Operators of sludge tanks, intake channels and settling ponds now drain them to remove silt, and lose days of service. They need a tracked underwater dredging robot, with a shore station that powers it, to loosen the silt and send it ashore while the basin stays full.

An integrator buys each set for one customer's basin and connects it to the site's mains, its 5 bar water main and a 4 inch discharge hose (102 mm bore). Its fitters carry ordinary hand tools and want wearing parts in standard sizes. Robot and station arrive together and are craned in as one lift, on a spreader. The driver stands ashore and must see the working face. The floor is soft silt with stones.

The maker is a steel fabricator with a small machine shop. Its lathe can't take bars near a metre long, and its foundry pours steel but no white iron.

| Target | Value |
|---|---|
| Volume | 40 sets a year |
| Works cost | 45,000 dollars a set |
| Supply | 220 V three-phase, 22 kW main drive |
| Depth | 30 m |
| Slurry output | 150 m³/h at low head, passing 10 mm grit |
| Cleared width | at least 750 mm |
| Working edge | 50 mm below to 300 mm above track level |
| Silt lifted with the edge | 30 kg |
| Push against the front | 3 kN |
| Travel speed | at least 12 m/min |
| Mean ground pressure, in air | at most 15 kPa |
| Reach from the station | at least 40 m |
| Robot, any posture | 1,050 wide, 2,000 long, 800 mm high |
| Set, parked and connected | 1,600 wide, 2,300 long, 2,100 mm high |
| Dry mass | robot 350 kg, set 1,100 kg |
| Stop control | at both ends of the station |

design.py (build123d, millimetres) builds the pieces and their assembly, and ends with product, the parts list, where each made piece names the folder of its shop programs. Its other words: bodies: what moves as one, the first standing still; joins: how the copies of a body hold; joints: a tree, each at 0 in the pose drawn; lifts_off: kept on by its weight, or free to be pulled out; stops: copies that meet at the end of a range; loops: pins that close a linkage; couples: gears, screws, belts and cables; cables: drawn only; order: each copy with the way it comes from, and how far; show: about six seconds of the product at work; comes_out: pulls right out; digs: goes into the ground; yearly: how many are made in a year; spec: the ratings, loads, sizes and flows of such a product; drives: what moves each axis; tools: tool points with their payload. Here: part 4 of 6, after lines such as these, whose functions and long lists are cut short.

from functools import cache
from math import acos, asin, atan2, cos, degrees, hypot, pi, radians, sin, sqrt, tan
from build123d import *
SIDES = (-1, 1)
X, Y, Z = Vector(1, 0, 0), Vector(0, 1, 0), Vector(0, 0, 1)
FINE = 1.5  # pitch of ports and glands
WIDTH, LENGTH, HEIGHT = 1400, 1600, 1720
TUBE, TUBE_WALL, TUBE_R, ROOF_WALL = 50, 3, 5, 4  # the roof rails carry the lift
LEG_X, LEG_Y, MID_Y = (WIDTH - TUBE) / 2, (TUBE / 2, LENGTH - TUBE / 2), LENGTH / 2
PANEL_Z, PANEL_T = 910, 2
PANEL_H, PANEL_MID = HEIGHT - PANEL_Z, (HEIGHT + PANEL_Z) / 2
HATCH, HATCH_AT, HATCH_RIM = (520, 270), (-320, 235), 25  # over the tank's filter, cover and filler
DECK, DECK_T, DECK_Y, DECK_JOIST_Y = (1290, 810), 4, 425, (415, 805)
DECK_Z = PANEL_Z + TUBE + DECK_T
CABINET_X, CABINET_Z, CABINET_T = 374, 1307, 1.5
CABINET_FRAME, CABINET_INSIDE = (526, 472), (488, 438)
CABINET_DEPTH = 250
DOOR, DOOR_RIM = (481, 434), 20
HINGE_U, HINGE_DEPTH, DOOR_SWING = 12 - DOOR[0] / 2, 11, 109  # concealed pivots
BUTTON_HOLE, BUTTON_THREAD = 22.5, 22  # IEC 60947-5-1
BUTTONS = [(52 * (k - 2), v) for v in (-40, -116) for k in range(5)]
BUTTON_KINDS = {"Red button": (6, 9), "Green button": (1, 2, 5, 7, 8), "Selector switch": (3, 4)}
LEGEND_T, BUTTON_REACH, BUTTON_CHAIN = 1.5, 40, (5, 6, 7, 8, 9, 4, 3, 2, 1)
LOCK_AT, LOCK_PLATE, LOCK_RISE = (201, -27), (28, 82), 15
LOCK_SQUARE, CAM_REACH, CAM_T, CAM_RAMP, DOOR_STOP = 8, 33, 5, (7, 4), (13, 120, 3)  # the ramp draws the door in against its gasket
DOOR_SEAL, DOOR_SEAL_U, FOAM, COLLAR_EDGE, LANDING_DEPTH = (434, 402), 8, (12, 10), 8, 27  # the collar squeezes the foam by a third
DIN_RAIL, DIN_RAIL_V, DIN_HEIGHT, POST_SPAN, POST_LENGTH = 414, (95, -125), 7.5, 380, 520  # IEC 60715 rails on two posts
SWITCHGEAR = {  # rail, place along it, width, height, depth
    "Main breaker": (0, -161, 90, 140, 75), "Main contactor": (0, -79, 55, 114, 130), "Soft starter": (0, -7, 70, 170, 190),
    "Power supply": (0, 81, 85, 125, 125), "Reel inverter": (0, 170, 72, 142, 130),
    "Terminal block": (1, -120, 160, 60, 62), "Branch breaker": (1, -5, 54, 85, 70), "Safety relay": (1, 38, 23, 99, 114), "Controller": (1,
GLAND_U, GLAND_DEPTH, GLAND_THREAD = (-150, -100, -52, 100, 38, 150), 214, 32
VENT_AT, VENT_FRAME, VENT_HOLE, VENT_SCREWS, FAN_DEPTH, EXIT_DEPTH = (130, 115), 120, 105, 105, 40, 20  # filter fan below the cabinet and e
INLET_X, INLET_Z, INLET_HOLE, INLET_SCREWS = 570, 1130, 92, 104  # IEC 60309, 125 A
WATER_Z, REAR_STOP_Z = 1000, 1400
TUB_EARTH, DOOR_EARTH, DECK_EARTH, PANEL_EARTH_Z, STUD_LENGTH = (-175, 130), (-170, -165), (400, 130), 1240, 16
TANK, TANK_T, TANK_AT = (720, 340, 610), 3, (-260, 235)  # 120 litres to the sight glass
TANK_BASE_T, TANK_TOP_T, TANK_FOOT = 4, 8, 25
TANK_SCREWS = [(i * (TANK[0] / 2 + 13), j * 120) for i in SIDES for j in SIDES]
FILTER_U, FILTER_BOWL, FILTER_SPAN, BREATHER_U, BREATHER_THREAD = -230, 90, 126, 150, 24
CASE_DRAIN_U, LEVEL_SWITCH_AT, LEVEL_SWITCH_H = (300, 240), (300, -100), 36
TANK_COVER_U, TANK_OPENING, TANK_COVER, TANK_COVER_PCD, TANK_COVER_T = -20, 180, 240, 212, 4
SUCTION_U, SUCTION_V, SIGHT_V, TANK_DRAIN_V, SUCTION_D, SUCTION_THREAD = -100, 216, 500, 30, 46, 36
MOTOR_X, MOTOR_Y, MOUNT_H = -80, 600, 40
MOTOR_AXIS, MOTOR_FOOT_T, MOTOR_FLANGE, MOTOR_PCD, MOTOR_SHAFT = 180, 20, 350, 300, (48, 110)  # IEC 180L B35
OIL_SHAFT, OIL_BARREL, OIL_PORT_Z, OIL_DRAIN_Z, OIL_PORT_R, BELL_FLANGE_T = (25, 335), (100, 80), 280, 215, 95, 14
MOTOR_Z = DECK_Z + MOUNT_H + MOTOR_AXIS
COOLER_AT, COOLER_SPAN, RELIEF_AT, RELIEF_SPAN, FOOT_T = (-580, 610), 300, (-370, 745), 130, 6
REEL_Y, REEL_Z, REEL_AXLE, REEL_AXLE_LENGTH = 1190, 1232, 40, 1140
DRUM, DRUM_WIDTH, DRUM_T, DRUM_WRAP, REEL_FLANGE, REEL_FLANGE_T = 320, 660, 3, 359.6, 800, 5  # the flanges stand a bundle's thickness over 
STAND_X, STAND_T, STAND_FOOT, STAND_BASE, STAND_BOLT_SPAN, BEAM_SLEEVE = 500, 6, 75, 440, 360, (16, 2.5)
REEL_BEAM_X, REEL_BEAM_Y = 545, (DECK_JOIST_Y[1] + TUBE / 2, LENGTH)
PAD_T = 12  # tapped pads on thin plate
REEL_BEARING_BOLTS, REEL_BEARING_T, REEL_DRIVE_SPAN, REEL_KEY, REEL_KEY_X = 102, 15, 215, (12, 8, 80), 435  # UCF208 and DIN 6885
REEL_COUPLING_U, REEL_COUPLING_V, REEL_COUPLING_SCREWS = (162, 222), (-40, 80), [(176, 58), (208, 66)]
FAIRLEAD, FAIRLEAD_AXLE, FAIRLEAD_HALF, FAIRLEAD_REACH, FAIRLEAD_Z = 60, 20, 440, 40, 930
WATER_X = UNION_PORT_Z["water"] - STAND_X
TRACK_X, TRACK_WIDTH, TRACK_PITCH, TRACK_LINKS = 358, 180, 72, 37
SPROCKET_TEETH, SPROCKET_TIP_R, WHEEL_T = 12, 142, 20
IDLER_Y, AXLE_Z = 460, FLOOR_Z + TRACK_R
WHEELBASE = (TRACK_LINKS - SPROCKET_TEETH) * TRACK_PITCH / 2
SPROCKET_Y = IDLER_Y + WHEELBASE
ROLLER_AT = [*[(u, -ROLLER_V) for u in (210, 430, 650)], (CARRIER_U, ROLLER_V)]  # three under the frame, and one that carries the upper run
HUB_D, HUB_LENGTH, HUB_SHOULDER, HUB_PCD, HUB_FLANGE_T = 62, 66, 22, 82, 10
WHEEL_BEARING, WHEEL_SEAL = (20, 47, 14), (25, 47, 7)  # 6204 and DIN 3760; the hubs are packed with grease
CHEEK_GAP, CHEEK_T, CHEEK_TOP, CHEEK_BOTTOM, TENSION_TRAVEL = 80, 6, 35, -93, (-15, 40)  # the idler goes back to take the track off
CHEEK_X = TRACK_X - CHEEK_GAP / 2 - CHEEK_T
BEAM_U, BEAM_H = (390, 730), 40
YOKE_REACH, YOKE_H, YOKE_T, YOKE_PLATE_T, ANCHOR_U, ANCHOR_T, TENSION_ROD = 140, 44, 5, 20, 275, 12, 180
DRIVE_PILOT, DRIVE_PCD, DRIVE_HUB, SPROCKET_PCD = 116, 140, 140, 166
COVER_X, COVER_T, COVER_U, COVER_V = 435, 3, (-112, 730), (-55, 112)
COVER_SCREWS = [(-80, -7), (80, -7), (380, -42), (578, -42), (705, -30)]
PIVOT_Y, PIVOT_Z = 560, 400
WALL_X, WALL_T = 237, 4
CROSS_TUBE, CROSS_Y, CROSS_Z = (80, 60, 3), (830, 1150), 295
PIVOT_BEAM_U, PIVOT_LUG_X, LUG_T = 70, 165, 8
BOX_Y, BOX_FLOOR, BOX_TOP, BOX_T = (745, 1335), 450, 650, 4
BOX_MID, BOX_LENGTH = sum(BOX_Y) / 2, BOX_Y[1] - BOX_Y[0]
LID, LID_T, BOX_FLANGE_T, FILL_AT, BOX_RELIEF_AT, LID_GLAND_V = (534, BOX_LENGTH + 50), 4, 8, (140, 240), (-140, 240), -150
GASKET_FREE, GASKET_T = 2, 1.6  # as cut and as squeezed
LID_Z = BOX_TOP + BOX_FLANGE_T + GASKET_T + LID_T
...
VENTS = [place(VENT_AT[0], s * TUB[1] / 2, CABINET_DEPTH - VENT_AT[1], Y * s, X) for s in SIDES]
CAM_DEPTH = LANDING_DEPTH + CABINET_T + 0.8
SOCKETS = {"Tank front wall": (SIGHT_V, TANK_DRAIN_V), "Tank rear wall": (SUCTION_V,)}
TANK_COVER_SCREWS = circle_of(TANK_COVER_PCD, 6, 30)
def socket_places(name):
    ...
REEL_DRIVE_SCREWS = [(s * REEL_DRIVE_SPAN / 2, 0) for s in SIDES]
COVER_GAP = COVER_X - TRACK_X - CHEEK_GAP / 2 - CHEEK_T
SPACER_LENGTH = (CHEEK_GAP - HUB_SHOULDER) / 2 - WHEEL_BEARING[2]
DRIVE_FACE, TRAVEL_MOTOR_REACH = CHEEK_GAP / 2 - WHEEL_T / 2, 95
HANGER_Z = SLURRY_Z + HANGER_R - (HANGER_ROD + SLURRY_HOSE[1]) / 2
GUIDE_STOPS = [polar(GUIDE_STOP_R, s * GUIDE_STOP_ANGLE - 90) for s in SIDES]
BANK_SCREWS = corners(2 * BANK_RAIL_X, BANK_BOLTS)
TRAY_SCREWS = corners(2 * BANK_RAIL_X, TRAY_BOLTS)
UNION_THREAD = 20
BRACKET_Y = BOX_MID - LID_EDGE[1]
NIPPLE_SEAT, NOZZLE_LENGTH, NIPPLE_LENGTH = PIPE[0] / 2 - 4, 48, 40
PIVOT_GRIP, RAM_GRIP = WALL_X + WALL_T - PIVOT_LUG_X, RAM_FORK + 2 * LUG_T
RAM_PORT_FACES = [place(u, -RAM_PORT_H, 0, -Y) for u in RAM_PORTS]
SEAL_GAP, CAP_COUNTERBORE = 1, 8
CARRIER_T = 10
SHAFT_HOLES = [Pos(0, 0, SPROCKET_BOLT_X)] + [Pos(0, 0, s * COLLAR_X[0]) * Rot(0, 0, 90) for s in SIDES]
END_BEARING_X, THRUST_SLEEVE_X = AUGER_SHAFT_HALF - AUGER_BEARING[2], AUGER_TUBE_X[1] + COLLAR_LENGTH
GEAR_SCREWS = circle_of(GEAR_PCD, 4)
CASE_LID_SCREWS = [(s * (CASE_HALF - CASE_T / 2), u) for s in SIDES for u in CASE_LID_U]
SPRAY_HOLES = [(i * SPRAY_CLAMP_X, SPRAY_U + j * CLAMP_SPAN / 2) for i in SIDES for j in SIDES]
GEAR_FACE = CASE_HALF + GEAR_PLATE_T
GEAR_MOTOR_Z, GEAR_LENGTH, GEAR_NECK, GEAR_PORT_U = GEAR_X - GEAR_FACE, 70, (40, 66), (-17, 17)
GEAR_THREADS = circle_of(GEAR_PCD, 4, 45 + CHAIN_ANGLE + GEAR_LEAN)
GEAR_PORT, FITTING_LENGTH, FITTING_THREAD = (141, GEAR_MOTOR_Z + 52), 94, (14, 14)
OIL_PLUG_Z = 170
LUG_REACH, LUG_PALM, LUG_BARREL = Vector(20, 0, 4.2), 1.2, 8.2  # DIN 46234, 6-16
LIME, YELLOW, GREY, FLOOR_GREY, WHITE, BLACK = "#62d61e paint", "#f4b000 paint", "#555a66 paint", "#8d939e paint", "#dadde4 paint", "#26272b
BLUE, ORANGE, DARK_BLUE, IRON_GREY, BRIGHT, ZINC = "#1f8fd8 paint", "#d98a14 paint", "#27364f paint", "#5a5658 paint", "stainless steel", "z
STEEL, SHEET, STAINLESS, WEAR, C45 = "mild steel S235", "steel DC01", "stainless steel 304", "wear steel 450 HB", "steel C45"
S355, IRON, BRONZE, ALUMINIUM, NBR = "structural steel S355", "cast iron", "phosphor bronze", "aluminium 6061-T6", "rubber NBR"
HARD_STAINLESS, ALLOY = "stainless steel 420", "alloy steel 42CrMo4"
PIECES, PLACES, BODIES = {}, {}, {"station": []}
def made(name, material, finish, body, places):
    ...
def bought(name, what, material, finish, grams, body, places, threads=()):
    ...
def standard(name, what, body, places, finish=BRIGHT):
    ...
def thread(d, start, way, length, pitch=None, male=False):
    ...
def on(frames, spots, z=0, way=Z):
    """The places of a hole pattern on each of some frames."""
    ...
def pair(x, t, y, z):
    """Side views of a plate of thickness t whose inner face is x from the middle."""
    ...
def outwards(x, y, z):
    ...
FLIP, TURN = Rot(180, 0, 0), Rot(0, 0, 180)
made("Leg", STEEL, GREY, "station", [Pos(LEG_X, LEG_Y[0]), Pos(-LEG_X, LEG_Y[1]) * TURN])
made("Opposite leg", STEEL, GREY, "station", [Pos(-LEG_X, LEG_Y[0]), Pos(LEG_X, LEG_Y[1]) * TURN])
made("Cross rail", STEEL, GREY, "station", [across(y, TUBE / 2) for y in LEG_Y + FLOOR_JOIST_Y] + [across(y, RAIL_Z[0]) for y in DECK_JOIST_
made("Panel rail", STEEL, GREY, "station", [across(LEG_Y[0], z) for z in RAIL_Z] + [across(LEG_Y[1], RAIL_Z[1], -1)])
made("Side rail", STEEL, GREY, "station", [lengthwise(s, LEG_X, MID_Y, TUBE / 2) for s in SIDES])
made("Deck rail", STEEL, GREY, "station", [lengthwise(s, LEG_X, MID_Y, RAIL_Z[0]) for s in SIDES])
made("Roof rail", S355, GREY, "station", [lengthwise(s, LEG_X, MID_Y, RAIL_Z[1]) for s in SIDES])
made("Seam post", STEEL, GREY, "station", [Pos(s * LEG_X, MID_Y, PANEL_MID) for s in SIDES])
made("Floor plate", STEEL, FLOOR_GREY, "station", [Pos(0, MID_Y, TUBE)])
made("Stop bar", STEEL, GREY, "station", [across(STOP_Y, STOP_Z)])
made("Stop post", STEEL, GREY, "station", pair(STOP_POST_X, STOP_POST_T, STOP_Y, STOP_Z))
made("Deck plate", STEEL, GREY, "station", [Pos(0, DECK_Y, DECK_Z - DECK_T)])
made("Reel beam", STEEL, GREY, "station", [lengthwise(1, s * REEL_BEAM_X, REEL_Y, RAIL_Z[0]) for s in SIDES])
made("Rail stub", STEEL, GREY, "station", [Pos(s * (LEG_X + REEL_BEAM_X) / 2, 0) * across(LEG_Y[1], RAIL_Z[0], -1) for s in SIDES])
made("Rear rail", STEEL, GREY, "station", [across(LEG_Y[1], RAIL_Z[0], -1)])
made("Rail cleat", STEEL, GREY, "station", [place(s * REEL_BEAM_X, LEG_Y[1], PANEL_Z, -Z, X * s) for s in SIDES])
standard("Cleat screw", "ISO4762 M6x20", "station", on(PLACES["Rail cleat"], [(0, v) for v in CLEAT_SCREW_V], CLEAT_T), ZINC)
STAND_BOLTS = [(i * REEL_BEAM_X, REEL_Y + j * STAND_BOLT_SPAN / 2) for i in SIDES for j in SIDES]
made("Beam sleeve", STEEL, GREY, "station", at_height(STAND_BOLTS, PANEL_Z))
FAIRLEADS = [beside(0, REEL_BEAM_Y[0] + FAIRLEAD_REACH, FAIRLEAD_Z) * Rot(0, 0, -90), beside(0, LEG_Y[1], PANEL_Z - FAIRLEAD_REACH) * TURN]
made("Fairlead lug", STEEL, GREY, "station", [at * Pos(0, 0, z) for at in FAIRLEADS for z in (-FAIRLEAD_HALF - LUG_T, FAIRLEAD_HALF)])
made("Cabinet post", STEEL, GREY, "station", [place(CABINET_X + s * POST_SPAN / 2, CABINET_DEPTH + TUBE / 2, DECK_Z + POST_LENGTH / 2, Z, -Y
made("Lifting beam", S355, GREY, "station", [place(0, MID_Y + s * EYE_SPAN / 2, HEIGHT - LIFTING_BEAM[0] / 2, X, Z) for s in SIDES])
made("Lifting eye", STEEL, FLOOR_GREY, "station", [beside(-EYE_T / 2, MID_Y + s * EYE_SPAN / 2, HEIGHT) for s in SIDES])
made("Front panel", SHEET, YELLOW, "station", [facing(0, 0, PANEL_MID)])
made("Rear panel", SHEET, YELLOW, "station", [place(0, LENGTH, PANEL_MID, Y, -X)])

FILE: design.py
made("Side panel", SHEET, YELLOW, "station", [place(i * WIDTH / 2, MID_Y, PANEL_MID, X * i, Y * j) for i in SIDES for j in SIDES])
made("Roof", SHEET, YELLOW, "station", [Pos(0, MID_Y, HEIGHT)])
standard("Panel screw", "ISO7380 M6x16", "station", on(PLACES["Front panel"] + PLACES["Rear panel"], END_PANEL_SCREWS, PANEL_T) + on(PLACES["Side panel"], SIDE_PANEL_SCREWS, PANEL_T) + on(PLACES["Roof"], ROOF_SCREWS, PANEL_T), ZINC)
made("Roof hatch", SHEET, YELLOW, "station", [Pos(*HATCH_AT, HEIGHT + PANEL_T)])
standard("Hatch nut", "CLINCH M6", "station", on(PLACES["Roof hatch"], HATCH_SCREWS, -PANEL_T, -Z), ZINC)
standard("Hatch screw", "ISO7380 M6x12", "station", on(PLACES["Roof hatch"], HATCH_SCREWS, PANEL_T), ZINC)

# Control cabinet
CABINET, DOOR_FACE = facing(CABINET_X, CABINET_DEPTH, CABINET_Z), facing(CABINET_X, -PANEL_T, CABINET_Z)
LOCK, HINGE_AT = DOOR_FACE * Pos(LOCK_AT), (CABINET_X + HINGE_U, HINGE_DEPTH - PANEL_T)
hinge_ends = lambda rise: [place(*HINGE_AT, CABINET_Z + s * rise, Z * s) for s in SIDES]
made("Cabinet tub", SHEET, WHITE, "station", [CABINET])
made("Cabinet frame", SHEET, WHITE, "station", [facing(CABINET_X, 0, CABINET_Z)])
made("Door stop", SHEET, WHITE, "station", [DOOR_FACE * Pos(CABINET_INSIDE[0] / 2, LOCK_AT[1], -DOOR_RIM - DOOR_STOP[2])])
made("Door landing", SHEET, WHITE, "station", [DOOR_FACE * Pos(0, 0, -LANDING_DEPTH - CABINET_T)])
made("Door collar", SHEET, WHITE, "station", [DOOR_FACE * Pos(DOOR_SEAL_U, 0, -LANDING_DEPTH) * turn for turn in (Pos(), TURN)])
made("Cabinet door", SHEET, WHITE, "door", [DOOR_FACE * FLIP])
bought("Door gasket", "self-adhesive EPDM foam strip 12x10", "foam", "black rubber", 30, "door", [DOOR_FACE * Pos(DOOR_SEAL_U, 0, -CABINET_T - FOAM[1])])
standard("Hinge nut", "CLINCH M6", "station", hinge_ends(TUB[1] / 2), ZINC)
standard("Hinge screw", "ISO4762 M6x16", "station", hinge_ends(TUB[1] / 2 + 4), "blackened steel")  # class 12.9, for a push on the open door
standard("Hinge washer", "ISO7089 M6", "station", hinge_ends(CABINET_INSIDE[1] / 2 - 1.6))
button_thread = [thread(BUTTON_THREAD, (0, 0, 0), -Z, 16, 1, True)]
bought("Lock body", "quarter-turn cabinet lock", "zinc", WHITE, 70, "door", [LOCK], button_thread)
bought("Lock core", "quarter-turn cabinet lock", "zinc", "chrome", 30, "lock", [LOCK], [thread(5, (0, 0, -CAM_DEPTH - CAM_T), Z, 14)])

bought("Lock cam", "ramped cam for a quarter-turn lock, 8 mm square", "zinc", ZINC, 20, "lock", [LOCK * Pos(0, 0, -CAM_DEPTH - CAM_T)])
standard("Cam screw", "ISO7380 M5x10", "lock", [PLACES["Lock cam"][0] * FLIP])
for name, what, colour in (("Red button", "22 mm stop button, normally closed", "#c8202a plastic"), ("Green button", "22 mm illuminated start button 24 V", "#12905e plastic"), ("Selector switch", "22 mm selector switch, three positions", "#1c1c26 plastic")):
    bought(name, what, "PC", colour, 35, "door", on([DOOR_FACE], [BUTTONS[k] for k in BUTTON_KINDS[name]], LEGEND_T), button_thread)
bought("Legend holder", "legend holder for 22 mm buttons", "ABS", "#9a9ca6 plastic", 2, "door", on([DOOR_FACE], BUTTONS))
bought("Emergency stop", "22 mm emergency stop, latching, two channels, IP66", "PC", "#c8202a plastic", 60, ["station", "door"], [place(INLET_X, LENGTH + PANEL_T, REAR_STOP_Z, Y, X), *on([DOOR_FACE], BUTTONS[:1], LEGEND_T)], button_thread)
bought("Button nut", "ring nut M22x1", "PA6", "black plastic", 3, ["door"] * (len(BUTTONS) + 1) + ["station"],
       on([DOOR_FACE], [*BUTTONS, LOCK_AT], -CABINET_T, -Z) + on(PLACES["Emergency stop"][:1], [(0, 0)], -PANEL_T, -Z), [thread(BUTTON_THREAD, (0, 0, 0), Z, 6, 1)])
bought("Cabinet gland", "cable gland M32x1.5", "PA6", "black plastic", 35, "station", [place(CABINET_X + u, GLAND_DEPTH, CABINET_Z - TUB[1] / 2, -Z) for u in GLAND_U], [thread(GLAND_THREAD, (0, 0, 0), -Z, 12, FINE, True)])
bought("Water inlet", "bulkhead claw coupling for flushing water, M32x1.5", "brass CW617N", "brass", 220, "station", [place(WATER_X, LENGTH + PANEL_T, WATER_Z, Y, X)], PIECES["Cabinet gland"]["threads"])
bought("Gland nut", "lock nut M32x1.5", "PA6", "black plastic", 5, "station", [at * Pos(0, 0, -CABINET_T) * FLIP for at in PLACES["Cabinet gland"]] + [PLACES["Water inlet"][0] * Pos(0, 0, -PANEL_T) * FLIP], [thread(GLAND_THREAD, (0, 0, 0), Z, 6, FINE)])
vent_threads = [thread(4, (*spot, 0), Z, 10) for spot in corners(VENT_SCREWS, VENT_SCREWS)]
bought("Cabinet fan", "filter fan 24 V 4 W, 60 m3/h, IP54", "PC V0", "#b9bcc0 plastic", 380, "station", [CABINET * VENTS[0]], vent_threads)
bought("Exit filter", "exit filter for a cabinet fan, IP54", "PC V0", "#b9bcc0 plastic", 110, "station", [CABINET * VENTS[1]], vent_threads)
standard("Vent screw", "ISO4762 M4x10", "station", on(PLACES["Cabinet fan"] + PLACES["Exit filter"], corners(VENT_SCREWS, VENT_SCREWS), -CABINET_T, -Z))
bought("DIN rail", "top-hat rail IEC 60715 35x7.5", STEEL, ZINC, 150, "station", [CABINET * Pos(0, v, CABINET_T) for v in DIN_RAIL_V])
standard("Rail screw", "ISO7380 M6x16", "station", on([CABINET], DIN_SCREWS, CABINET_T + 1), ZINC)
for name, what, grams in (("Main breaker", "three-pole breaker 100 A with residual-current trip", 1100), ("Main contactor", "contactor 80 A, 24 V coil", 1100),
                          ("Soft starter", "soft starter 22 kW 220 V 80 A with overload protection, control 24 V", 1900), ("Power supply", "power supply 220 V to 24 V 480 W, adjustable output", 1500), ("Reel inverter", "inverter 220 V 1.5 kW with torque control", 1100),
                          ("Terminal block", "terminal block set 35 mm2, ten ways with earth", 700), ("Branch breaker", "three-pole breaker 16 A", 350),
                          ("Safety relay", "safety relay 24 V, two channels", 200), ("Controller", "PLC 24 V with fused outputs, RS-485, radio receiver and video link", 550)):
    bought(name, what, "PC V0", "#b9bcc0 plastic", grams, "station", [PLACES["DIN rail"][SWITCHGEAR[name][0]] * Pos(SWITCHGEAR[name][1], 0, DIN_HEIGHT)])
bought("Mains inlet", "appliance inlet IEC 60309, 220 V 125 A, three poles and earth", "PA6 V0", "#1f5fb8 plastic", 1200, "station", [place(INLET_X, LENGTH + PANEL_T, INLET_Z, Y, X)])
standard("Inlet screw", "ISO7380 M6x16", "station", on(PLACES["Mains inlet"], corners(INLET_SCREWS, INLET_SCREWS), FOOT_T), ZINC)
standard("Inlet nut", "ISO7040 M6", "station", on(PLACES["Mains inlet"], corners(INLET_SCREWS, INLET_SCREWS), -PANEL_T, -Z), ZINC)
EARTHED, EARTH_BODIES = {"Cabinet tub": CABINET_T, "Cabinet door": CABINET_T, "Deck plate": DECK_T, "Rear panel": PANEL_T}, ["station", "door", "station", "station"]
standard("Earth stud", f"STUD M6x{STUD_LENGTH}", EARTH_BODIES, [place(CABINET_X + TUB_EARTH[0], TUB_EARTH[1], CABINET_Z - TUB[1] / 2, Z, Y), DOOR_FACE * Pos(DOOR_EARTH) * FLIP,
                                                              place(*DECK_EARTH, DECK_Z - DECK_T, Z, -X), place(INLET_X, LENGTH + PANEL_T, PANEL_EARTH_Z, -Y, Z)], WHITE)
bought("Earth lug", "ring terminal M6 for 16 mm2", "copper", "tin", 4, EARTH_BODIES, [at * Pos(0, 0, t) for at, t in zip(PLACES["Earth stud"], EARTHED.values())])
standard("Earth nut", "ISO7040 M6", EARTH_BODIES, [at * Pos(0, 0, LUG_PALM) for at in PLACES["Earth lug"]], ZINC)

# Power pack
TANK_FLOOR, MOTOR = Pos(*TANK_AT, DECK_Z + TANK_BASE_T), Pos(MOTOR_X, MOTOR_Y, MOTOR_Z)
TANK_LID = TANK_FLOOR * Pos(0, 0, TANK[2] + TANK_TOP_T)
made("Tank base", STEEL, GREY, "station", [Pos(*TANK_AT, DECK_Z)])
made("Tank front wall", STEEL, GREY, "station", [TANK_FLOOR])
made("Tank rear wall", STEEL, GREY, "station", [TANK_FLOOR * TURN])
made("Tank top", STEEL, GREY, "station", [TANK_FLOOR * Pos(0, 0, TANK[2])])
made("Tank socket", STEEL, GREY, "station", [PLACES[wall][0] * at for wall in SOCKETS for at in socket_places(wall)])
tank_thread = [thread(SUCTION_THREAD, (0, 0, 0), -Z, 14, FINE, True)]
bought("Sight glass", "oil sight glass M36x1.5", STEEL, ZINC, 150, "station", [PLACES["Tank socket"][0] * Pos(0, 0, 20)], tank_thread)
bought("Drain plug", "magnetic drain plug M36x1.5", STEEL, ZINC, 200, "station", [PLACES["Tank socket"][1] * Pos(0, 0, 20)], tank_thread)
bought("Suction fitting", "hose tail M36x1.5", STEEL, ZINC, 170, "station", [PLACES["Tank socket"][2] * Pos(0, 0, 20)], tank_thread)
bought("Breather", "filler breather M24x1.5", STEEL, "chrome", 180, "station", [TANK_LID * Pos(BREATHER_U, 0)], [thread(BREATHER_THREAD, (0, 0, 0), -Z, 14, FINE, True)])
bought("Return filter", "tank-top return filter 100 L/min", ALUMINIUM, "aluminium", 2200, "station", [TANK_LID * Pos(FILTER_U, 0)])
standard("Filter screw", "ISO4017 M8x16", "station", on(PLACES["Return filter"], [(s * FILTER_SPAN / 2, 0) for s in SIDES], FOOT_T))
made("Tank gasket", NBR, "black rubber", "station", [TANK_LID * Pos(TANK_COVER_U, 0, (GASKET_T - GASKET_FREE) / 2)])
made("Tank cover", STEEL, GREY, "station", [TANK_LID * Pos(TANK_COVER_U, 0, GASKET_T)])
standard("Tank cover screw", "ISO4017 M8x16", "station", on(PLACES["Tank cover"], TANK_COVER_SCREWS, TANK_COVER_T), ZINC)
bought("Level switch", "oil level and temperature switch 24 V, M22x1.5", "brass CW617N", "brass", 160, "station", [TANK_LID * Pos(LEVEL_SWITCH_AT)], [thread(PORT_THREAD, (0, 0, 0), -Z, 14, FINE, True)])
standard("Tank screw", "ISO4017 M8x20", "station", on([TANK_FLOOR], TANK_SCREWS), ZINC)
standard("Foot screw", "ISO4017 M8x25", "station", at_height(FOOT_HOLES, DECK_Z + FOOT_T), ZINC)
standard("Deck nut", "ISO7040 M8", "station", at_height(TANK_HOLES + FOOT_HOLES, DECK_Z - DECK_T, -Z), ZINC)
bought("Motor mount", "rubber mount 60x40 M12", "rubber NR", "black rubber", 250, "station", at_height(MOUNTS, DECK_Z), [thread(12, (0, 0, 0), Z, 17), thread(12, (0, 0, MOUNT_H), -Z, 17)])
standard("Mount screw", "ISO4017 M12x16", "station", at_height(MOUNTS, DECK_Z - DECK_T, -Z), ZINC)
INDUCTION_MOTOR, PISTON_PUMP = "induction motor IEC 180L B35, 220 V 22 kW, 1470 rpm", "pressure-compensated axial piston pump 52 cm3 16 MPa with bell housing and coupling"
bought("Electric motor", INDUCTION_MOTOR, IRON, DARK_BLUE, 135000, "station", [MOTOR], [thread(16, (0, u, v), X, 16) for u, v in circle_of(MOTOR_PCD, 4)])
standard("Motor screw", "ISO4017 M12x35", "station", at_height(MOUNTS, DECK_Z + MOUNT_H + MOTOR_FOOT_T), ZINC)
bought("Oil pump", PISTON_PUMP, IRON, BLACK, 26000, "station", [MOTOR * place(way=-X, across=-Y)])
bought("Electric motor rotor", INDUCTION_MOTOR, C45, "steel", 45000, "oil pump", PLACES["Oil pump"])
bought("Oil pump shaft", PISTON_PUMP, C45, "steel", 6000, "oil pump", PLACES["Oil pump"])
standard("Bell screw", "ISO4017 M16x30", "station", on(PLACES["Oil pump"], circle_of(MOTOR_PCD, 4), BELL_FLANGE_T), ZINC)
bought("Oil cooler", "oil cooler 8 kW with two inlets, fan 24 V 60 W", ALUMINIUM, BLACK, 9000, "station", [Pos(*COOLER_AT, DECK_Z)])
bought("Relief valve", "relief and unloading valve 18 MPa, 24 V 20 W, with pressure sensor", STEEL, ZINC, 4000, "station", [Pos(*RELIEF_AT, DECK_Z)])

# Hose reel
REEL = beside(0, REEL_Y, REEL_Z)
STANDS = [place(s * STAND_X, REEL_Y, REEL_Z, X * s, Y * s) for s in SIDES]
made("Reel stand", STEEL, GREY, "station", STANDS)
made("Bearing pad", STEEL, GREY, "station", [at * Pos(0, 0, STAND_T) for at in STANDS])
made("Reel axle", STEEL, GREY, "reel", [REEL])
made("Reel flange", STEEL, GREY, "reel", pair(DRUM_WIDTH / 2, REEL_FLANGE_T, REEL_Y, REEL_Z))
made("Reel drum", STEEL, GREY, "reel", [REEL])
standard("Stand bolt", "ISO4017 M10x70", "station", at_height(STAND_BOLTS, PANEL_Z + TUBE + STAND_T), ZINC)
standard("Stand nut", "ISO7040 M10", "station", [at * Pos(0, 0, -TUBE - STAND_T) * FLIP for at in PLACES["Stand bolt"]], ZINC)
bought("Reel bearing", "flange bearing UCF208", IRON, DARK_BLUE, 1400, "station", [at * Pos(0, 0, STAND_T + PAD_T) for at in STANDS])
bought("Reel bearing ring", "flange bearing UCF208", "bearing steel 100Cr6", "steel", 500, "reel", PLACES["Reel bearing"], [thread(8, (0, REEL_AXLE / 2, 44), Y, 7)])
standard("Reel bearing screw", "ISO4017 M12x30", "station", on(PLACES["Reel bearing"], corners(REEL_BEARING_BOLTS, REEL_BEARING_BOLTS), REEL_BEARING_T), ZINC)
reel_drive_threads = [thread(10, spot, Z, 14) for spot in REEL_DRIVE_SCREWS]
GEARMOTOR, UNION = "motor 220 V 1.5 kW with encoder, self-locking worm gearbox and slip clutch, 14 rpm, 400 N m", "four-way rotary union, ports to DN19, with slip ring, 40 bore with keyway"
bought("Reel gearmotor", GEARMOTOR, ALUMINIUM, DARK_BLUE, 28000, "station", [STANDS[1] * Rot(0, 180, 0)], reel_drive_threads)
bought("Reel gearmotor output", GEARMOTOR, BRONZE, "steel", 4000, "reel", [STANDS[1] * FLIP])
bought("Reel key", "parallel key DIN 6885 12x8x80", C45, "steel", 58, "reel", [REEL * key_floor(REEL_KEY, REEL_AXLE, s * REEL_KEY_X) for s in SIDES])
bought("Rotary union", UNION, STEEL, ZINC, 8000, "station", [STANDS[0] * FLIP], reel_drive_threads)
bought("Rotary union rotor", UNION, STAINLESS, BRIGHT, 6000, "reel", PLACES["Rotary union"], [thread(8, (REEL_AXLE / 2, 0, 136), X, 40)])
bought("Reel coupling", "right-angle multi-coupling for oil, water, 24 V, data and video", STAINLESS, BRIGHT, 1500, "reel", [REEL * Pos(0, 0, -DRUM_WIDTH / 2)], [thread(8, spot, Z, 14) for spot in REEL_COUPLING_SCREWS])
standard("Reel coupling screw", "ISO4762 M8x16", "reel", on(PLACES["Reel coupling"], REEL_COUPLING_SCREWS, -REEL_FLANGE_T, -Z))
standard("Reel drive screw", "ISO4017 M10x20", "station", on(STANDS, REEL_DRIVE_SCREWS, STAND_T), ZINC)
standard("Reel set screw", "ISO4026 M8x10", "reel", [at * place(0, REEL_AXLE / 2 + 10, 44, Y) for at in PLACES["Reel bearing"]] + [PLACES["Rotary union"][0] * place(REEL_AXLE / 2 + 10, 0, 136, X)], "blackened steel")
made("Reel guard", SHEET, GREY, "station", [Pos(-REEL_BEAM_X, REEL_Y, PANEL_Z) * Rot(0, 180, 0), Pos(REEL_BEAM_X, REEL_Y, PANEL_Z - PANEL_T)])
FAIRLEAD_BODIES, CONVEYOR_ROLLER = ["front fairlead", "rear fairlead"], "conveyor roller 60x880 on sealed ball bearings, axle tapped M10"
bought("Fairlead axle", CONVEYOR_ROLLER, STEEL, ZINC, 2200, "station", FAIRLEADS, [thread(10, (0, 0, s * FAIRLEAD_HALF), -Z * s, 18) for s in SIDES])
bought("Fairlead roller", CONVEYOR_ROLLER, STAINLESS, BRIGHT, 3900, FAIRLEAD_BODIES, FAIRLEADS)
standard("Fairlead screw", "ISO4017 M10x20", "station", [at * place(0, 0, s * (FAIRLEAD_HALF + LUG_T), Z * s) for at in FAIRLEADS for s in SIDES], ZINC)

# Track frames, wheels and drives
TRACKS = [beside(s * TRACK_X, IDLER_Y, AXLE_Z) for s in SIDES]
SPROCKETS, IDLERS = ["right sprocket", "left sprocket"], ["right idler", "left idler"]
ROLLERS = [f"{side} roller {k + 1}" for side in ("right", "left") for k in range(len(ROLLER_AT))]
WHEELS = outwards(TRACK_X, IDLER_Y, AXLE_Z) + [track * Pos(spot) for track in TRACKS for spot in ROLLER_AT]
both_ends = lambda frames, z: [frame * turn * Pos(0, 0, z) for frame in frames for turn in (Pos(), FLIP)]
rearwards = lambda u, v=0: [place(s * TRACK_X, IDLER_Y + u, AXLE_Z + v, Y, X) for s in SIDES]
made("Inner cheek", S355, LIME, "crawler", pair(CHEEK_X, CHEEK_T, IDLER_Y, AXLE_Z))
made("Outer cheek", S355, LIME, "crawler", pair(TRACK_X + CHEEK_GAP / 2, CHEEK_T, IDLER_Y, AXLE_Z))
made("Track beam", STEEL, LIME, "crawler", rearwards(BEAM_U[0]))
made("Tension anchor", STEEL, LIME, "crawler", rearwards(ANCHOR_U))
made("Yoke bar", STEEL, BLACK, "crawler", [track * Pos(0, 0, z) for track in TRACKS for z in (0.5 - CHEEK_GAP / 2, CHEEK_GAP / 2 - 0.5 - YOKE_T)])
made("Yoke plate", STEEL, BLACK, "crawler", rearwards(YOKE_REACH))
standard("Tension rod", f"ROD M16x{TENSION_ROD}", "crawler", rearwards(YOKE_REACH + TENSION_ROD))
standard("Tension nut", "ISO4032 M16", "crawler", [at * FLIP for at in rearwards(ANCHOR_U)] + rearwards(ANCHOR_U + ANCHOR_T))
made("Idler hub", C45, BLACK, IDLERS, WHEELS[:2])
made("Idler disc", WEAR, BLACK, IDLERS, [at * Pos(0, 0, -WHEEL_T / 2) for at in WHEELS[:2]])
standard("Idler screw", "ISO4762 M8x30", IDLERS, on(WHEELS[:2], circle_of(HUB_PCD, 4), WHEEL_T / 2))
made("Track roller", C45, BLACK, ROLLERS, WHEELS[2:])
made("Wheel axle", STAINLESS, BRIGHT, "crawler", WHEELS)
standard("Wheel bearing inner", "BEARING 6204", "crawler", both_ends(WHEELS, HUB_SHOULDER / 2), "steel")
standard("Wheel bearing outer", "BEARING 6204", IDLERS + ROLLERS, PLACES["Wheel bearing inner"], "steel")
bought("Wheel seal", "twin-lip shaft seal 25x47x7, 5 bar either way", NBR, "black rubber", 14, IDLERS + ROLLERS, both_ends(WHEELS, HUB_LENGTH / 2 - WHEEL_SEAL[2]))
made("Seal sleeve", HARD_STAINLESS, BRIGHT, "crawler", both_ends(WHEELS, CHEEK_GAP / 2 - SPACER_LENGTH))
standard("Axle screw", "ISO4017 M10x20", "crawler", both_ends(WHEELS, CHEEK_GAP / 2 + CHEEK_T))
DRIVES, TRAVEL_MOTOR = outwards(CHEEK_X + CHEEK_T, SPROCKET_Y, AXLE_Z), "hydraulic travel motor 6 cm3 with planetary gearbox 1:36 and spring brake"
bought("Travel motor", TRAVEL_MOTOR, IRON, BLACK, 8000, "crawler", DRIVES, [thread(10, spot, Z, 15) for spot in circle_of(DRIVE_PCD, 6, 0)])
bought("Travel motor hub", TRAVEL_MOTOR, IRON, BLACK, 7000, SPROCKETS, DRIVES, [thread(10, (*spot, DRIVE_FACE), -Z, 14) for spot in circle_of(SPROCKET_PCD, 6, 0)])
standard("Travel motor screw", "ISO4762 M10x20", "crawler", on(DRIVES, circle_of(DRIVE_PCD, 6, 0), -CHEEK_T, -Z))
made("Sprocket", WEAR, BLACK, SPROCKETS, [at * Pos(0, 0, DRIVE_FACE) for at in DRIVES])
standard("Sprocket screw", "ISO4762 M10x30", SPROCKETS, on(DRIVES, circle_of(SPROCKET_PCD, 6, 0), DRIVE_FACE + WHEEL_T), "blackened steel")
bought("Track", "rubber track 180x72x37 with steel cores", "rubber NR", "black rubber", 28000, "crawler", [track * Pos(WHEELBASE / 2, 0) for track in TRACKS])
cover_points = lambda x: [at for u, v in COVER_SCREWS for at in outwards(x, IDLER_Y + u, AXLE_Z + v)]
made("Side plate", STEEL, LIME, "crawler", pair(COVER_X, COVER_T, IDLER_Y, AXLE_Z))
made("Side plate spacer", STEEL, LIME, "crawler", cover_points(COVER_X - COVER_GAP))
standard("Side plate screw", "ISO7380 M6x40", "crawler", cover_points(COVER_X + COVER_T), LIME)

# Hull and valve box
BOX, LID_TOP = Pos(0, BOX_MID, BOX_FLOOR), Pos(0, BOX_MID, LID_Z)
RIB_Y = (FENDER_Y[0] + RIB_INSET, FENDER_Y[1] - RIB_INSET - LUG_T)
ram_lugs = lambda y, z: [beside(s * RAM_X + d, y, z) for s in SIDES for d in (-RAM_FORK / 2 - LUG_T, RAM_FORK / 2)]
made("Cross tube", STEEL, LIME, "crawler", [beside(0, y, CROSS_Z) for y in CROSS_Y])
made("Motor gusset", S355, LIME, "crawler", [place(s * CHEEK_X, CROSS_Y[1] + CROSS_TUBE[0] / 2, CROSS_Z, -Z * s, -X * s) for s in SIDES])
made("Hull wall", S355, LIME, "crawler", pair(WALL_X, WALL_T, PIVOT_Y, PIVOT_Z))
made("Pivot beam", STEEL, LIME, "crawler", [beside(0, PIVOT_Y + PIVOT_BEAM_U + TUBE / 2, PIVOT_Z)])
made("Pivot lug", STEEL, LIME, "crawler", pair(PIVOT_LUG_X, LUG_T, PIVOT_Y, PIVOT_Z))
made("Valve box", S355, LIME, "crawler", [BOX])
made("Bank rail", STEEL, LIME, "crawler", [Pos(s * BANK_RAIL_X, BANK_RAIL_Y, BOX_FLOOR + BOX_T) for s in SIDES])
made("Box flange", STEEL, LIME, "crawler", [Pos(0, BOX_MID, BOX_TOP)])
made("Fender", STEEL, LIME, "crawler", [place(s * (WALL_X + WALL_T), FENDER_MID, FENDER_TOP, Z, X * s) for s in SIDES])
made("Fender rib", S355, LIME, "crawler", [place(s * (WALL_X + WALL_T), y + LUG_T * (s > 0), FENDER_TOP - FENDER_T, -Y * s, X * s) for s in SIDES for y in RIB_Y])
made("Hoist pad", STEEL, LIME, "crawler", [facing(s * (WALL_X + WALL_T + HOIST_PAD[0] / 2), HOIST_Y, FENDER_TOP + HOIST_PAD[1] / 2) for s in SIDES])
made("Hoist lug", S355, LIME, "crawler", pair(WALL_X + WALL_T + HOIST_PAD[0], LUG_T, HOIST_Y, HOIST_Z))
made("Cylinder lug", S355, LIME, "crawler", ram_lugs(*RAM_BASE))
made("Hose hanger", STEEL, LIME, "crawler", [facing(SLURRY_X, CROSS_Y[1] + (CROSS_TUBE[0] + HANGER_ROD) / 2, HANGER_Z)])
made("Coupling pad", STEEL, LIME, "crawler", [place(0, BOX_Y[1], COUPLING_Z, Y, X)])
made("Guide lug", STEEL, LIME, "crawler", [Pos(0, GUIDE_PIVOT_Y, GUIDE_Z + d) for d in (-RAM_FORK / 2 - LUG_T, RAM_FORK / 2)])
made("Guide stop", STEEL, LIME, "crawler", on([Pos(0, GUIDE_PIVOT_Y, GUIDE_Z)], GUIDE_STOPS))
made("Guide arm", STEEL, LIME, "hose guide", [place(0, GUIDE_PIVOT_Y, GUIDE_Z, Z, Y)])
made("Guide eye", STEEL, LIME, "hose guide", [facing(0, GUIDE_PIVOT_Y + GUIDE_ARM[1] + LUG_T, COUPLING_Z)])
bought("Guide bush", "split rubber cable bush, 60 bore", NBR, "black rubber", 100, "hose guide", PLACES["Guide eye"])
bought("Tow eye", "eye bolt DIN 580 M16", STAINLESS, BRIGHT, 280, "hose guide", [place(0, GUIDE_PIVOT_Y + GUIDE_ARM[1] + LUG_T, GUIDE_Z, Y, X)], [thread(TOW_THREAD[0], (0, 0, 0), -Z, TOW_THREAD[1], male=True)])
port_thread = [thread(PORT_THREAD, (0, 0, 0), -Z, UNION_THREAD, FINE, True)]
BOX_PORTS = [facing(x, BOX_Y[0], z) for x, z in FRONT_PORTS.values()] + at_height(FLOOR_PORTS, BOX_FLOOR, -Z)
bought("Bulkhead union", "bulkhead union M22x1.5 with a captive seal", STAINLESS, BRIGHT, 95, ["crawler"] * len(BOX_PORTS) + ["station"] * len(CASE_DRAIN_U), BOX_PORTS + [TANK_LID * Pos(u, 0) for u in CASE_DRAIN_U], port_thread)
bought("Compensator", "bladder compensator 2 L, neck M22x1.5 with a captive seal", "acetal (POM)", "black plastic", 800, "crawler", [facing(s * COMPENSATOR_X, BOX_Y[1] - BOX_T, COMPENSATOR_Z) for s in SIDES], port_thread)
bought("Fill plug", "filling and bleeding plug M22x1.5 with a captive seal", STAINLESS, BRIGHT, 90, "crawler", [LID_TOP * Pos(FILL_AT)], port_thread)
bought("Box relief valve", "relief valve 0.15 bar, M22x1.5 with a captive seal", STAINLESS, BRIGHT, 110, "crawler", [LID_TOP * Pos(BOX_RELIEF_AT)], port_thread)
bought("Union nut", "lock nut M22x1.5", STAINLESS, BRIGHT, 25, "crawler", [at * Pos(0, 0, -BOX_T) * FLIP for at in BOX_PORTS + PLACES["Compensator"]] + on([LID_TOP], [FILL_AT, BOX_RELIEF_AT], -LID_T, -Z), [thread(PORT_THREAD, (0, 0, 0), Z, 8, FINE)])
standard("Box gland", "GLAND M12", "crawler", [*[facing(s * BOX_GLAND_X, BOX_Y[0], BOX_GLAND_Z) for s in SIDES], LID_TOP * Pos(0, LID_GLAND_V)])
bought("Box gland nut", "lock nut M12x1.5", STAINLESS, BRIGHT, 4, "crawler", [at * Pos(0, 0, -BOX_T) * FLIP for at in PLACES["Box gland"]], [thread(12, (0, 0, 0), Z, 4, FINE)])
bought("Umbilical coupling", "multi-coupling for oil, water, 24 V, data and video, with a captive seal", STAINLESS, BRIGHT, 2200, "crawler", [PLACES["Coupling pad"][0] * Pos(0, 0, PAD_T)])
standard("Coupling screw", "ISO4762 M8x20", "crawler", on(PLACES["Umbilical coupling"], circle_of(COUPLING_PCD, 4), 10))
bought("Valve bank", "five-section proportional valve bank with load-holding and shock valves, coils 24 V 18 W", STEEL, "blackened steel", 11000, "crawler", [Pos(0, BANK_Y, BANK_Z)])
standard("Bank screw", "ISO4762 M8x16", "crawler", on(PLACES["Valve bank"], BANK_SCREWS, FOOT_T))
bought("Leak probe", "water-in-oil probe, M6", STAINLESS, BRIGHT, 15, "crawler", [place(-BANK_RAIL_X, PROBE_Y, PROBE_Z, Y, X)], [thread(6, (0, 0, 0), -Z, 10, male=True)])
TRAY = Pos(0, BOARD_Y, BANK_Z)
made("Board tray", SHEET, ZINC, "crawler", [TRAY])
standard("Board standoff", f"STANDOFF M3x{STANDOFF}", "crawler", on([TRAY], corners(*BOARD_HOLES)))
standard("Tray screw", "ISO4762 M6x12", "crawler", on([TRAY], TRAY_SCREWS, TRAY_T))
made("Driver board", "FR4", "green", "crawler", [TRAY * Pos(0, 0, STANDOFF)])

standard("Board screw", "ISO7045 M3x6", "crawler", on([TRAY], corners(*BOARD_HOLES), STANDOFF + BOARD_T))
made("Box gasket", NBR, "black rubber", "crawler", [Pos(0, BOX_MID, BOX_TOP + BOX_FLANGE_T - (GASKET_FREE - GASKET_T) / 2)])
made("Box lid", STEEL, LIME, "crawler", [LID_TOP * Pos(0, 0, -LID_T)])
standard("Lid screw", "ISO4762 M8x16", "crawler", on([LID_TOP], LID_OTHER_SCREWS))
made("Lamp bracket", STEEL, BLACK, "crawler", [Pos(-LAMP_X, BRACKET_Y, LID_Z + BRACKET_T) * Rot(0, 180, 0), Pos(LAMP_X, BRACKET_Y, LID_Z)])
made("Camera bracket", STEEL, BLACK, "crawler", [Pos(0, BRACKET_Y, LID_Z)])
standard("Bracket screw", "ISO4762 M8x20", "crawler", on([LID_TOP], LID_FRONT_SCREWS, BRACKET_T))
pod_thread = [thread(8, (0, 0, 0), Z, 14)]
bought("Lamp", "underwater LED lamp 24 V 18 W", STAINLESS, "#6b6660 paint", 600, "crawler", [Pos(s * LAMP_X, LAMP_Y, LID_Z + BRACKET_T) for s in SIDES], pod_thread)
bought("Camera", "underwater camera 24 V 4 W, 5 megapixels", STAINLESS, "#6b6660 paint", 500, "crawler", [Pos(0, CAMERA_Y, LID_Z + CAMERA_RISE)], pod_thread)
standard("Lamp screw", "ISO4762 M8x16", "crawler", [at * Pos(0, 0, -BRACKET_T) * FLIP for at in PLACES["Lamp"] + PLACES["Camera"]])
clamp_halves = lambda frames: [at * FLIP for at in frames] + frames
clamp_screws = lambda frames: on(frames, [(0, s * CLAMP_SPAN / 2) for s in SIDES], CLAMP_H)
PIPE_CLAMPS = [place(i * PIPE_X, FENDER_MID + j * CLAMP_Y, PIPE_Z, Z, Y) for i in SIDES for j in SIDES]
made("Water pipe", STAINLESS, BRIGHT, "crawler", [Pos(0, PIPE_Y[1], PIPE_Z)])
made("Water nipple", STAINLESS, BRIGHT, "crawler", [place(0, PIPE_Y[1], HOOP_Z - NIPPLE_SEAT, -Z)])
bought("Pipe clamp", "half of a pipe clamp DIN 3015, 22 mm, aluminium", ALUMINIUM, "aluminium", 45, "crawler", clamp_halves(PIPE_CLAMPS))
standard("Pipe clamp screw", "ISO4762 M6x50", "crawler", clamp_screws(PIPE_CLAMPS))

# Head and arms
HEAD = beside(0, AUGER_Y, AUGER_Z)
on_auger = lambda x: outwards(x, AUGER_Y, AUGER_Z)
ARM_MID = ARM_X + ARM_WIDTH / 2
ARMS = [HEAD * Pos(0, 0, s * ARM_MID) for s in SIDES]
BOSSES = [beside(s * ARM_MID, PIVOT_Y, PIVOT_Z) for s in SIDES]
made("Hood", STEEL, LIME, "head", [HEAD])
made("End plate", STEEL, LIME, "head", pair(HEAD_HALF - END_T, END_T, AUGER_Y, AUGER_Z))
made("Guard tab", STEEL, LIME, "head", [HEAD * at * Pos(0, 0, -GUARD_T - GUARD_TAB[2]) * Rot(0, 0, 180 * (k < 2)) for k, at in enumerate(GUARD_TAB_SCREWS)])
made("Guard", S355, LIME, "head", [HEAD])
standard("Guard screw", "ISO7380 M6x20", "head", [HEAD * at for at in GUARD_EDGE_SCREWS], "blackened steel")
standard("Guard tab screw", "ISO7380 M6x12", "head", [HEAD * at for at in GUARD_TAB_SCREWS], "blackened steel")
made("Rod lug", S355, LIME, "head", ram_lugs(AUGER_Y, AUGER_Z))
made("Arm cheek", STEEL, LIME, "head", [arm * Pos(0, 0, z) for arm in ARMS for z in (-ARM_WIDTH / 2, ARM_WIDTH / 2 - ARM_T)])
made("Arm upper strap", STEEL, LIME, "head", ARMS)
made("Arm lower strap", STEEL, LIME, "head", ARMS)
made("Arm boss", STEEL, LIME, "head", BOSSES)
made("Arm bush", BRONZE, "bronze", "head", both_ends(BOSSES, BOSS_LENGTH / 2))
made("Pivot pin", STAINLESS, BRIGHT, "crawler", outwards(WALL_X + WALL_T, PIVOT_Y, PIVOT_Z))
standard("Pivot washer", "ISO7089 M16", "crawler", [at * Pos(0, 0, -PIVOT_GRIP) * FLIP for at in PLACES["Pivot pin"]])
standard("Pivot nut", "ISO7040 M16", "crawler", [at * Pos(0, 0, 3) for at in PLACES["Pivot washer"]])
RAMS, BARRELS, RODS = [beside(s * RAM_X, *RAM_BASE) * Rot(0, 0, RAM_ANGLE) for s in SIDES], ["right barrel", "left barrel"], ["right rod", "left rod"]
CYLINDER, PIN_BODIES = "double-acting hydraulic cylinder 40/22, 140 stroke, 16 MPa", ["crawler", "crawler", "head", "head", "crawler"]
bought("Cylinder barrel", CYLINDER, STEEL, LIME, 1900, BARRELS, RAMS, [thread(RAM_THREAD[0], at.position, Y, RAM_THREAD[1] + 2, FINE) for at in RAM_PORT_FACES])
bought("Cylinder fitting", "crimped hose fitting M12x1.5", STAINLESS, BRIGHT, 40, BARRELS, [ram * at for ram in RAMS for at in RAM_PORT_FACES], [thread(RAM_THREAD[0], (0, 0, 0), -Z, RAM_THREAD[1], FINE, True)])
bought("Cylinder rod", CYLINDER, C45, "chrome", 1000, RODS, [at * Pos(RAM_LENGTH, 0) for at in RAMS])
made("Cylinder pin", STAINLESS, BRIGHT, PIN_BODIES, outwards(RAM_X + RAM_GRIP / 2, *RAM_BASE) + outwards(RAM_X + RAM_GRIP / 2, *RAM_TIP) + [Pos(0, GUIDE_PIVOT_Y, GUIDE_Z + RAM_GRIP / 2)])
standard("Pin washer", "ISO7089 M12", PIN_BODIES, [at * Pos(0, 0, -RAM_GRIP) * FLIP for at in PLACES["Cylinder pin"]])
standard("Pin nut", "ISO7040 M12", PIN_BODIES, [at * Pos(0, 0, 2.5) for at in PLACES["Pin washer"]])

# Chain case, auger and spray bar
CASE_LID, GEAR = Pos(0, AUGER_Y, AUGER_Z + CASE_TOP), HEAD * Pos(GEAR_AT)
GEARBOX = GEAR * Pos(0, 0, GEAR_FACE) * Rot(0, 0, -GEAR_LEAN)
CROSS_BOLTS = Rot(0, 0, CHAIN_ANGLE + 15)  # the sprocket's bolt faces the case's mouth
SHAFT = HEAD * CROSS_BOLTS
made("Case side", STEEL, LIME, "head", [HEAD * Pos(0, 0, -CASE_HALF)])
made("Case drive side", STEEL, LIME, "head", [HEAD * Pos(0, 0, CASE_HALF - CASE_T)])
made("Case band", STEEL, LIME, "head", [HEAD])
made("Case gasket", NBR, "black rubber", "head", [CASE_LID * Pos(0, 0, (GASKET_T - GASKET_FREE) / 2)])
made("Case lid", STEEL, LIME, "head", [CASE_LID * Pos(0, 0, GASKET_T)])
standard("Case lid screw", "ISO4762 M4x12", "head", on([CASE_LID], CASE_LID_SCREWS, GASKET_T + CASE_LID_T))
made("Bearing cap", STEEL, LIME, "head", on_auger(HEAD_HALF))
standard("Cap screw", "ISO4762 M6x20", "head", on(PLACES["Bearing cap"], circle_of(CAP_PCD, 4), CAP_H - CAP_COUNTERBORE), LIME)
made("Bearing carrier", STEEL, LIME, "head", on_auger(CASE_HALF))
standard("Carrier screw", "ISO4762 M6x16", "head", on(PLACES["Bearing carrier"], circle_of(CAP_PCD, 4), CARRIER_T))
CARRIER_BEARING_X, SELF_ALIGNING = CASE_HALF + CARRIER_T - AUGER_SEAL[2] - SEAL_GAP - AUGER_BEARING[2], "self-aligning ball bearing 2206"
bought("Auger bearing outer", SELF_ALIGNING, "bearing steel 100Cr6", "steel", 190, "head", on_auger(CARRIER_BEARING_X) + on_auger(END_BEARING_X))
bought("Auger bearing inner", SELF_ALIGNING, "bearing steel 100Cr6", "steel", 70, "auger", PLACES["Auger bearing outer"])
bought("Auger seal", "twin-lip shaft seal 30x62x7, 5 bar either way", NBR, "black rubber", 25, "head", on_auger(CASE_HALF + CARRIER_T - AUGER_SEAL[2]))
bought("Cap seal", "twin-lip shaft seal 35x62x7, 5 bar either way", NBR, "black rubber", 23, "head", [at * FLIP for at in on_auger(END_BEARING_X - SEAL_GAP)])
made("Thrust sleeve", HARD_STAINLESS, BRIGHT, "auger", on_auger(THRUST_SLEEVE_X))
made("Auger shaft", HARD_STAINLESS, BRIGHT, "auger", [SHAFT])
made("Auger tube", STEEL, LIME, "auger", [SHAFT * Pos(0, 0, s * sum(AUGER_TUBE_X) / 2) for s in SIDES])
made("Auger collar", STEEL, LIME, "auger", [SHAFT * at * turn for at, turn in zip(SHAFT_HOLES[1:], (FLIP, Pos()))])
made("Auger end collar", STEEL, LIME, "auger", [SHAFT * Pos(0, 0, s * COLLAR_X[1]) * turn for s, turn in zip(SIDES, (Pos(), FLIP))])
flights = lambda s: [PLACES["Auger tube"][s > 0] * Pos(0, 0, FLIGHT_PITCH / 2 * (k - (FLIGHTS - 1) / 2)) * Rot(0, 0, 180 * (k + (s < 0))) for k in range(FLIGHTS)]
made("Left-hand flight", STEEL, LIME, "auger", flights(-1))
made("Right-hand flight", STEEL, LIME, "auger", flights(1))
standard("Collar bolt", "ISO4762 M10x55", "auger", [at * place(COLLAR_SEAT, 0, 0, X) for at in PLACES["Auger collar"]])
made("Auger sprocket", C45, "blackened steel", "auger", [SHAFT * Pos(0, 0, CHAIN_X)])
standard("Sprocket bolt", "ISO4762 M10x45", "auger", [SHAFT * place(SPROCKET_SEAT, 0, SPROCKET_BOLT_X, X)], "blackened steel")  # class 10.9
made("Drive sprocket", ALLOY, "blackened steel", "auger motor", [GEAR * Pos(0, 0, CHAIN_X)])
standard("Drive set screw", "ISO4026 M6x8", "auger motor", [PLACES["Drive sprocket"][0] * place(0, GEAR_SHAFT / 2 + 8, CHAIN_TOOTH_T / 2 + 11, Y)], "blackened steel")
bought("Chain", "roller chain ANSI 80, 26 links", STEEL, "blackened steel", 1700, "head", [HEAD * Pos(0, 0, CHAIN_X) * Rot(0, 0, CHAIN_ANGLE)])
AUGER_DRIVE = "hydraulic gearmotor: orbital motor 25 cm3 on a right-angle gearbox 1:5"

bought("Auger gearbox", AUGER_DRIVE, IRON, ORANGE, 2400, "head", [GEARBOX], [thread(8, spot, Z, 14) for spot in GEAR_THREADS])
bought("Auger motor neck", AUGER_DRIVE, ALUMINIUM, "aluminium", 300, "head", [GEARBOX])
bought("Auger motor", AUGER_DRIVE, IRON, BLUE, 2400, "head", [GEARBOX], [thread(FITTING_THREAD[0], (u, GEAR_PORT[0] - 30, GEAR_PORT[1] - 12), -Z, FITTING_THREAD[1] + 2, FINE) for u in GEAR_PORT_U])
bought("Auger motor fitting", "banjo hose fitting M14x1.5", STAINLESS, BRIGHT, 120, "head", [GEARBOX * Pos(u, GEAR_PORT[0] - 30, GEAR_PORT[1]) for u in GEAR_PORT_U], [thread(FITTING_THREAD[0], (0, 0, -12), -Z, FITTING_THREAD[1], FINE, True)])
bought("Gearbox shaft", AUGER_DRIVE, C45, "steel", 500, "auger motor", [GEAR * Pos(0, 0, GEAR_FACE)])
made("Gearbox plate", STEEL, LIME, "head", [HEAD * GEAR_SLIDE * Pos(0, 0, CASE_HALF)])
standard("Gearbox screw", "ISO10642 M8x20", "head", on(PLACES["Gearbox plate"], GEAR_SCREWS, 0, -Z), "blackened steel")  # class 10.9
standard("Plate washer", "ISO7089 M10", "head", on(PLACES["Gearbox plate"], GEAR_PLATE_SCREWS, GEAR_PLATE_T))
standard("Plate screw", "ISO4762 M10x20", "head", [at * Pos(0, 0, 2) for at in PLACES["Plate washer"]])
SPRAY = HEAD * Pos(SPRAY_U, SPRAY_V)
SPRAY_CLAMPS, ELBOW_RISE = [Pos(s * SPRAY_CLAMP_X, AUGER_Y + SPRAY_U, AUGER_Z + SPRAY_V) for s in SIDES], 40
made("Spray bar", STAINLESS, BRIGHT, "head", [SPRAY * Rot(0, 0, 180 + NOZZLE_DIP)])
made("Nozzle", STAINLESS, BRIGHT, "head", [PLACES["Spray bar"][0] * place(NIPPLE_SEAT, 0, x, X) for x in NOZZLE_X])
bought("Spray elbow", "weld elbow 22x3 with hose tail", STAINLESS, BRIGHT, 85, "head", [SPRAY * Rot(0, 0, ELBOW_RISE) * turn * Pos(0, 0, SPRAY_HALF) for turn in (FLIP, Pos())])
bought("Spray clamp", "half of a pipe clamp DIN 3015, 22 mm, polypropylene", "PP", "#1d93a8 plastic", 15, "head", clamp_halves(SPRAY_CLAMPS))
standard("Spray clamp screw", "ISO4762 M6x50", "head", clamp_screws(SPRAY_CLAMPS))
standard("Spray clamp nut", "ISO7040 M6", "head", on([CASE_LID], SPRAY_HOLES, GASKET_T, -Z))

# Chamber and slurry pump
CHAMBER_BASE = Pos(0, AUGER_Y + CLEAN_OUT_U, AUGER_Z + CHAMBER_FLOOR)
PUMP_AXIS = Vector(0, *polar(1, 90 - PUMP_LEAN))
PUMP = place(*PUMP_AT, PUMP_AXIS, X)
up_pump = lambda z: PUMP * Pos(0, 0, z)
made("Chamber roof", STEEL, LIME, "head", [HEAD])
made("Chamber side", STEEL, LIME, "head", pair(CHAMBER_HALF - CHAMBER_SIDE_T - 4, CHAMBER_SIDE_T, AUGER_Y, AUGER_Z))
made("Chamber floor", STEEL, LIME, "head", [CHAMBER_BASE])
made("Clean-out lid", S355, LIME, "head", [CHAMBER_BASE * Pos(0, 0, -CLEAN_OUT_T)])
standard("Clean-out screw", "ISO7380 M6x10", "head", on([CHAMBER_BASE], CLEAN_OUT_SCREWS, -CLEAN_OUT_T, -Z))
made("Volute", ALLOY, BLACK, "head", [PUMP])
bought("Slurry hose end", "end of the 4 inch slurry hose", "rubber NR", "black rubber", 170, "head", [PUMP * place(OUTLET_X, OUTLET[-1][0], 0, -Y, X)])
bought("Hose clamp", "bolt hose clamp 104-112", STAINLESS, BRIGHT, 170, "head", [PUMP * place(OUTLET_X, y - TAIL_BEAD[1] - 2 - HOSE_BAND / 2, 0, -Y, X) for y in TAIL_BEADS])
for name, faces in (("Volute ring", {-VOLUTE_HALF: 1, VOLUTE_HALF: -1}), ("Housing ring", dict(zip(HOUSING_Z, (1, -1)))), ("Column ring", {COLUMN_TOP: -1})):
    standard(name, "ORING {}x{}".format(*O_RINGS[name]), "head", [up_pump(z + way * ring_seat(name)[1] / 2) for z, way in faces.items()], "black rubber")
made("Suction plate", ALLOY, BLACK, "head", [PUMP])
standard("Suction screw", "ISO4762 M8x20", "head", on([PUMP], circle_of(VOLUTE_PCD, 4), -VOLUTE_HALF - SUCTION_T - CHAMBER_T, -Z))
made("Back plate", ALLOY, BLACK, "head", [PUMP])
standard("Back plate screw", "ISO4762 M8x20", "head", on([PUMP], circle_of(VOLUTE_PCD, 4), VOLUTE_HALF + BACK_PLATE_T))
made("Bearing housing", ALUMINIUM, "#f0c410 paint", "head", [PUMP])
standard("Housing screw", "ISO4762 M6x45", "head", on([PUMP], circle_of(HOUSING_PCD, 4), HOUSING_SCREW_Z, -Z))
standard("Plug washer", "ISO7089 M10", "head", [PUMP * place(0, HOUSING / 2 - HOUSING_RELIEF[1], OIL_PLUG_Z, Y)], "copper")
standard("Oil plug", "ISO4762 M10x12", "head", [PLACES["Plug washer"][0] * Pos(0, 0, 2)])
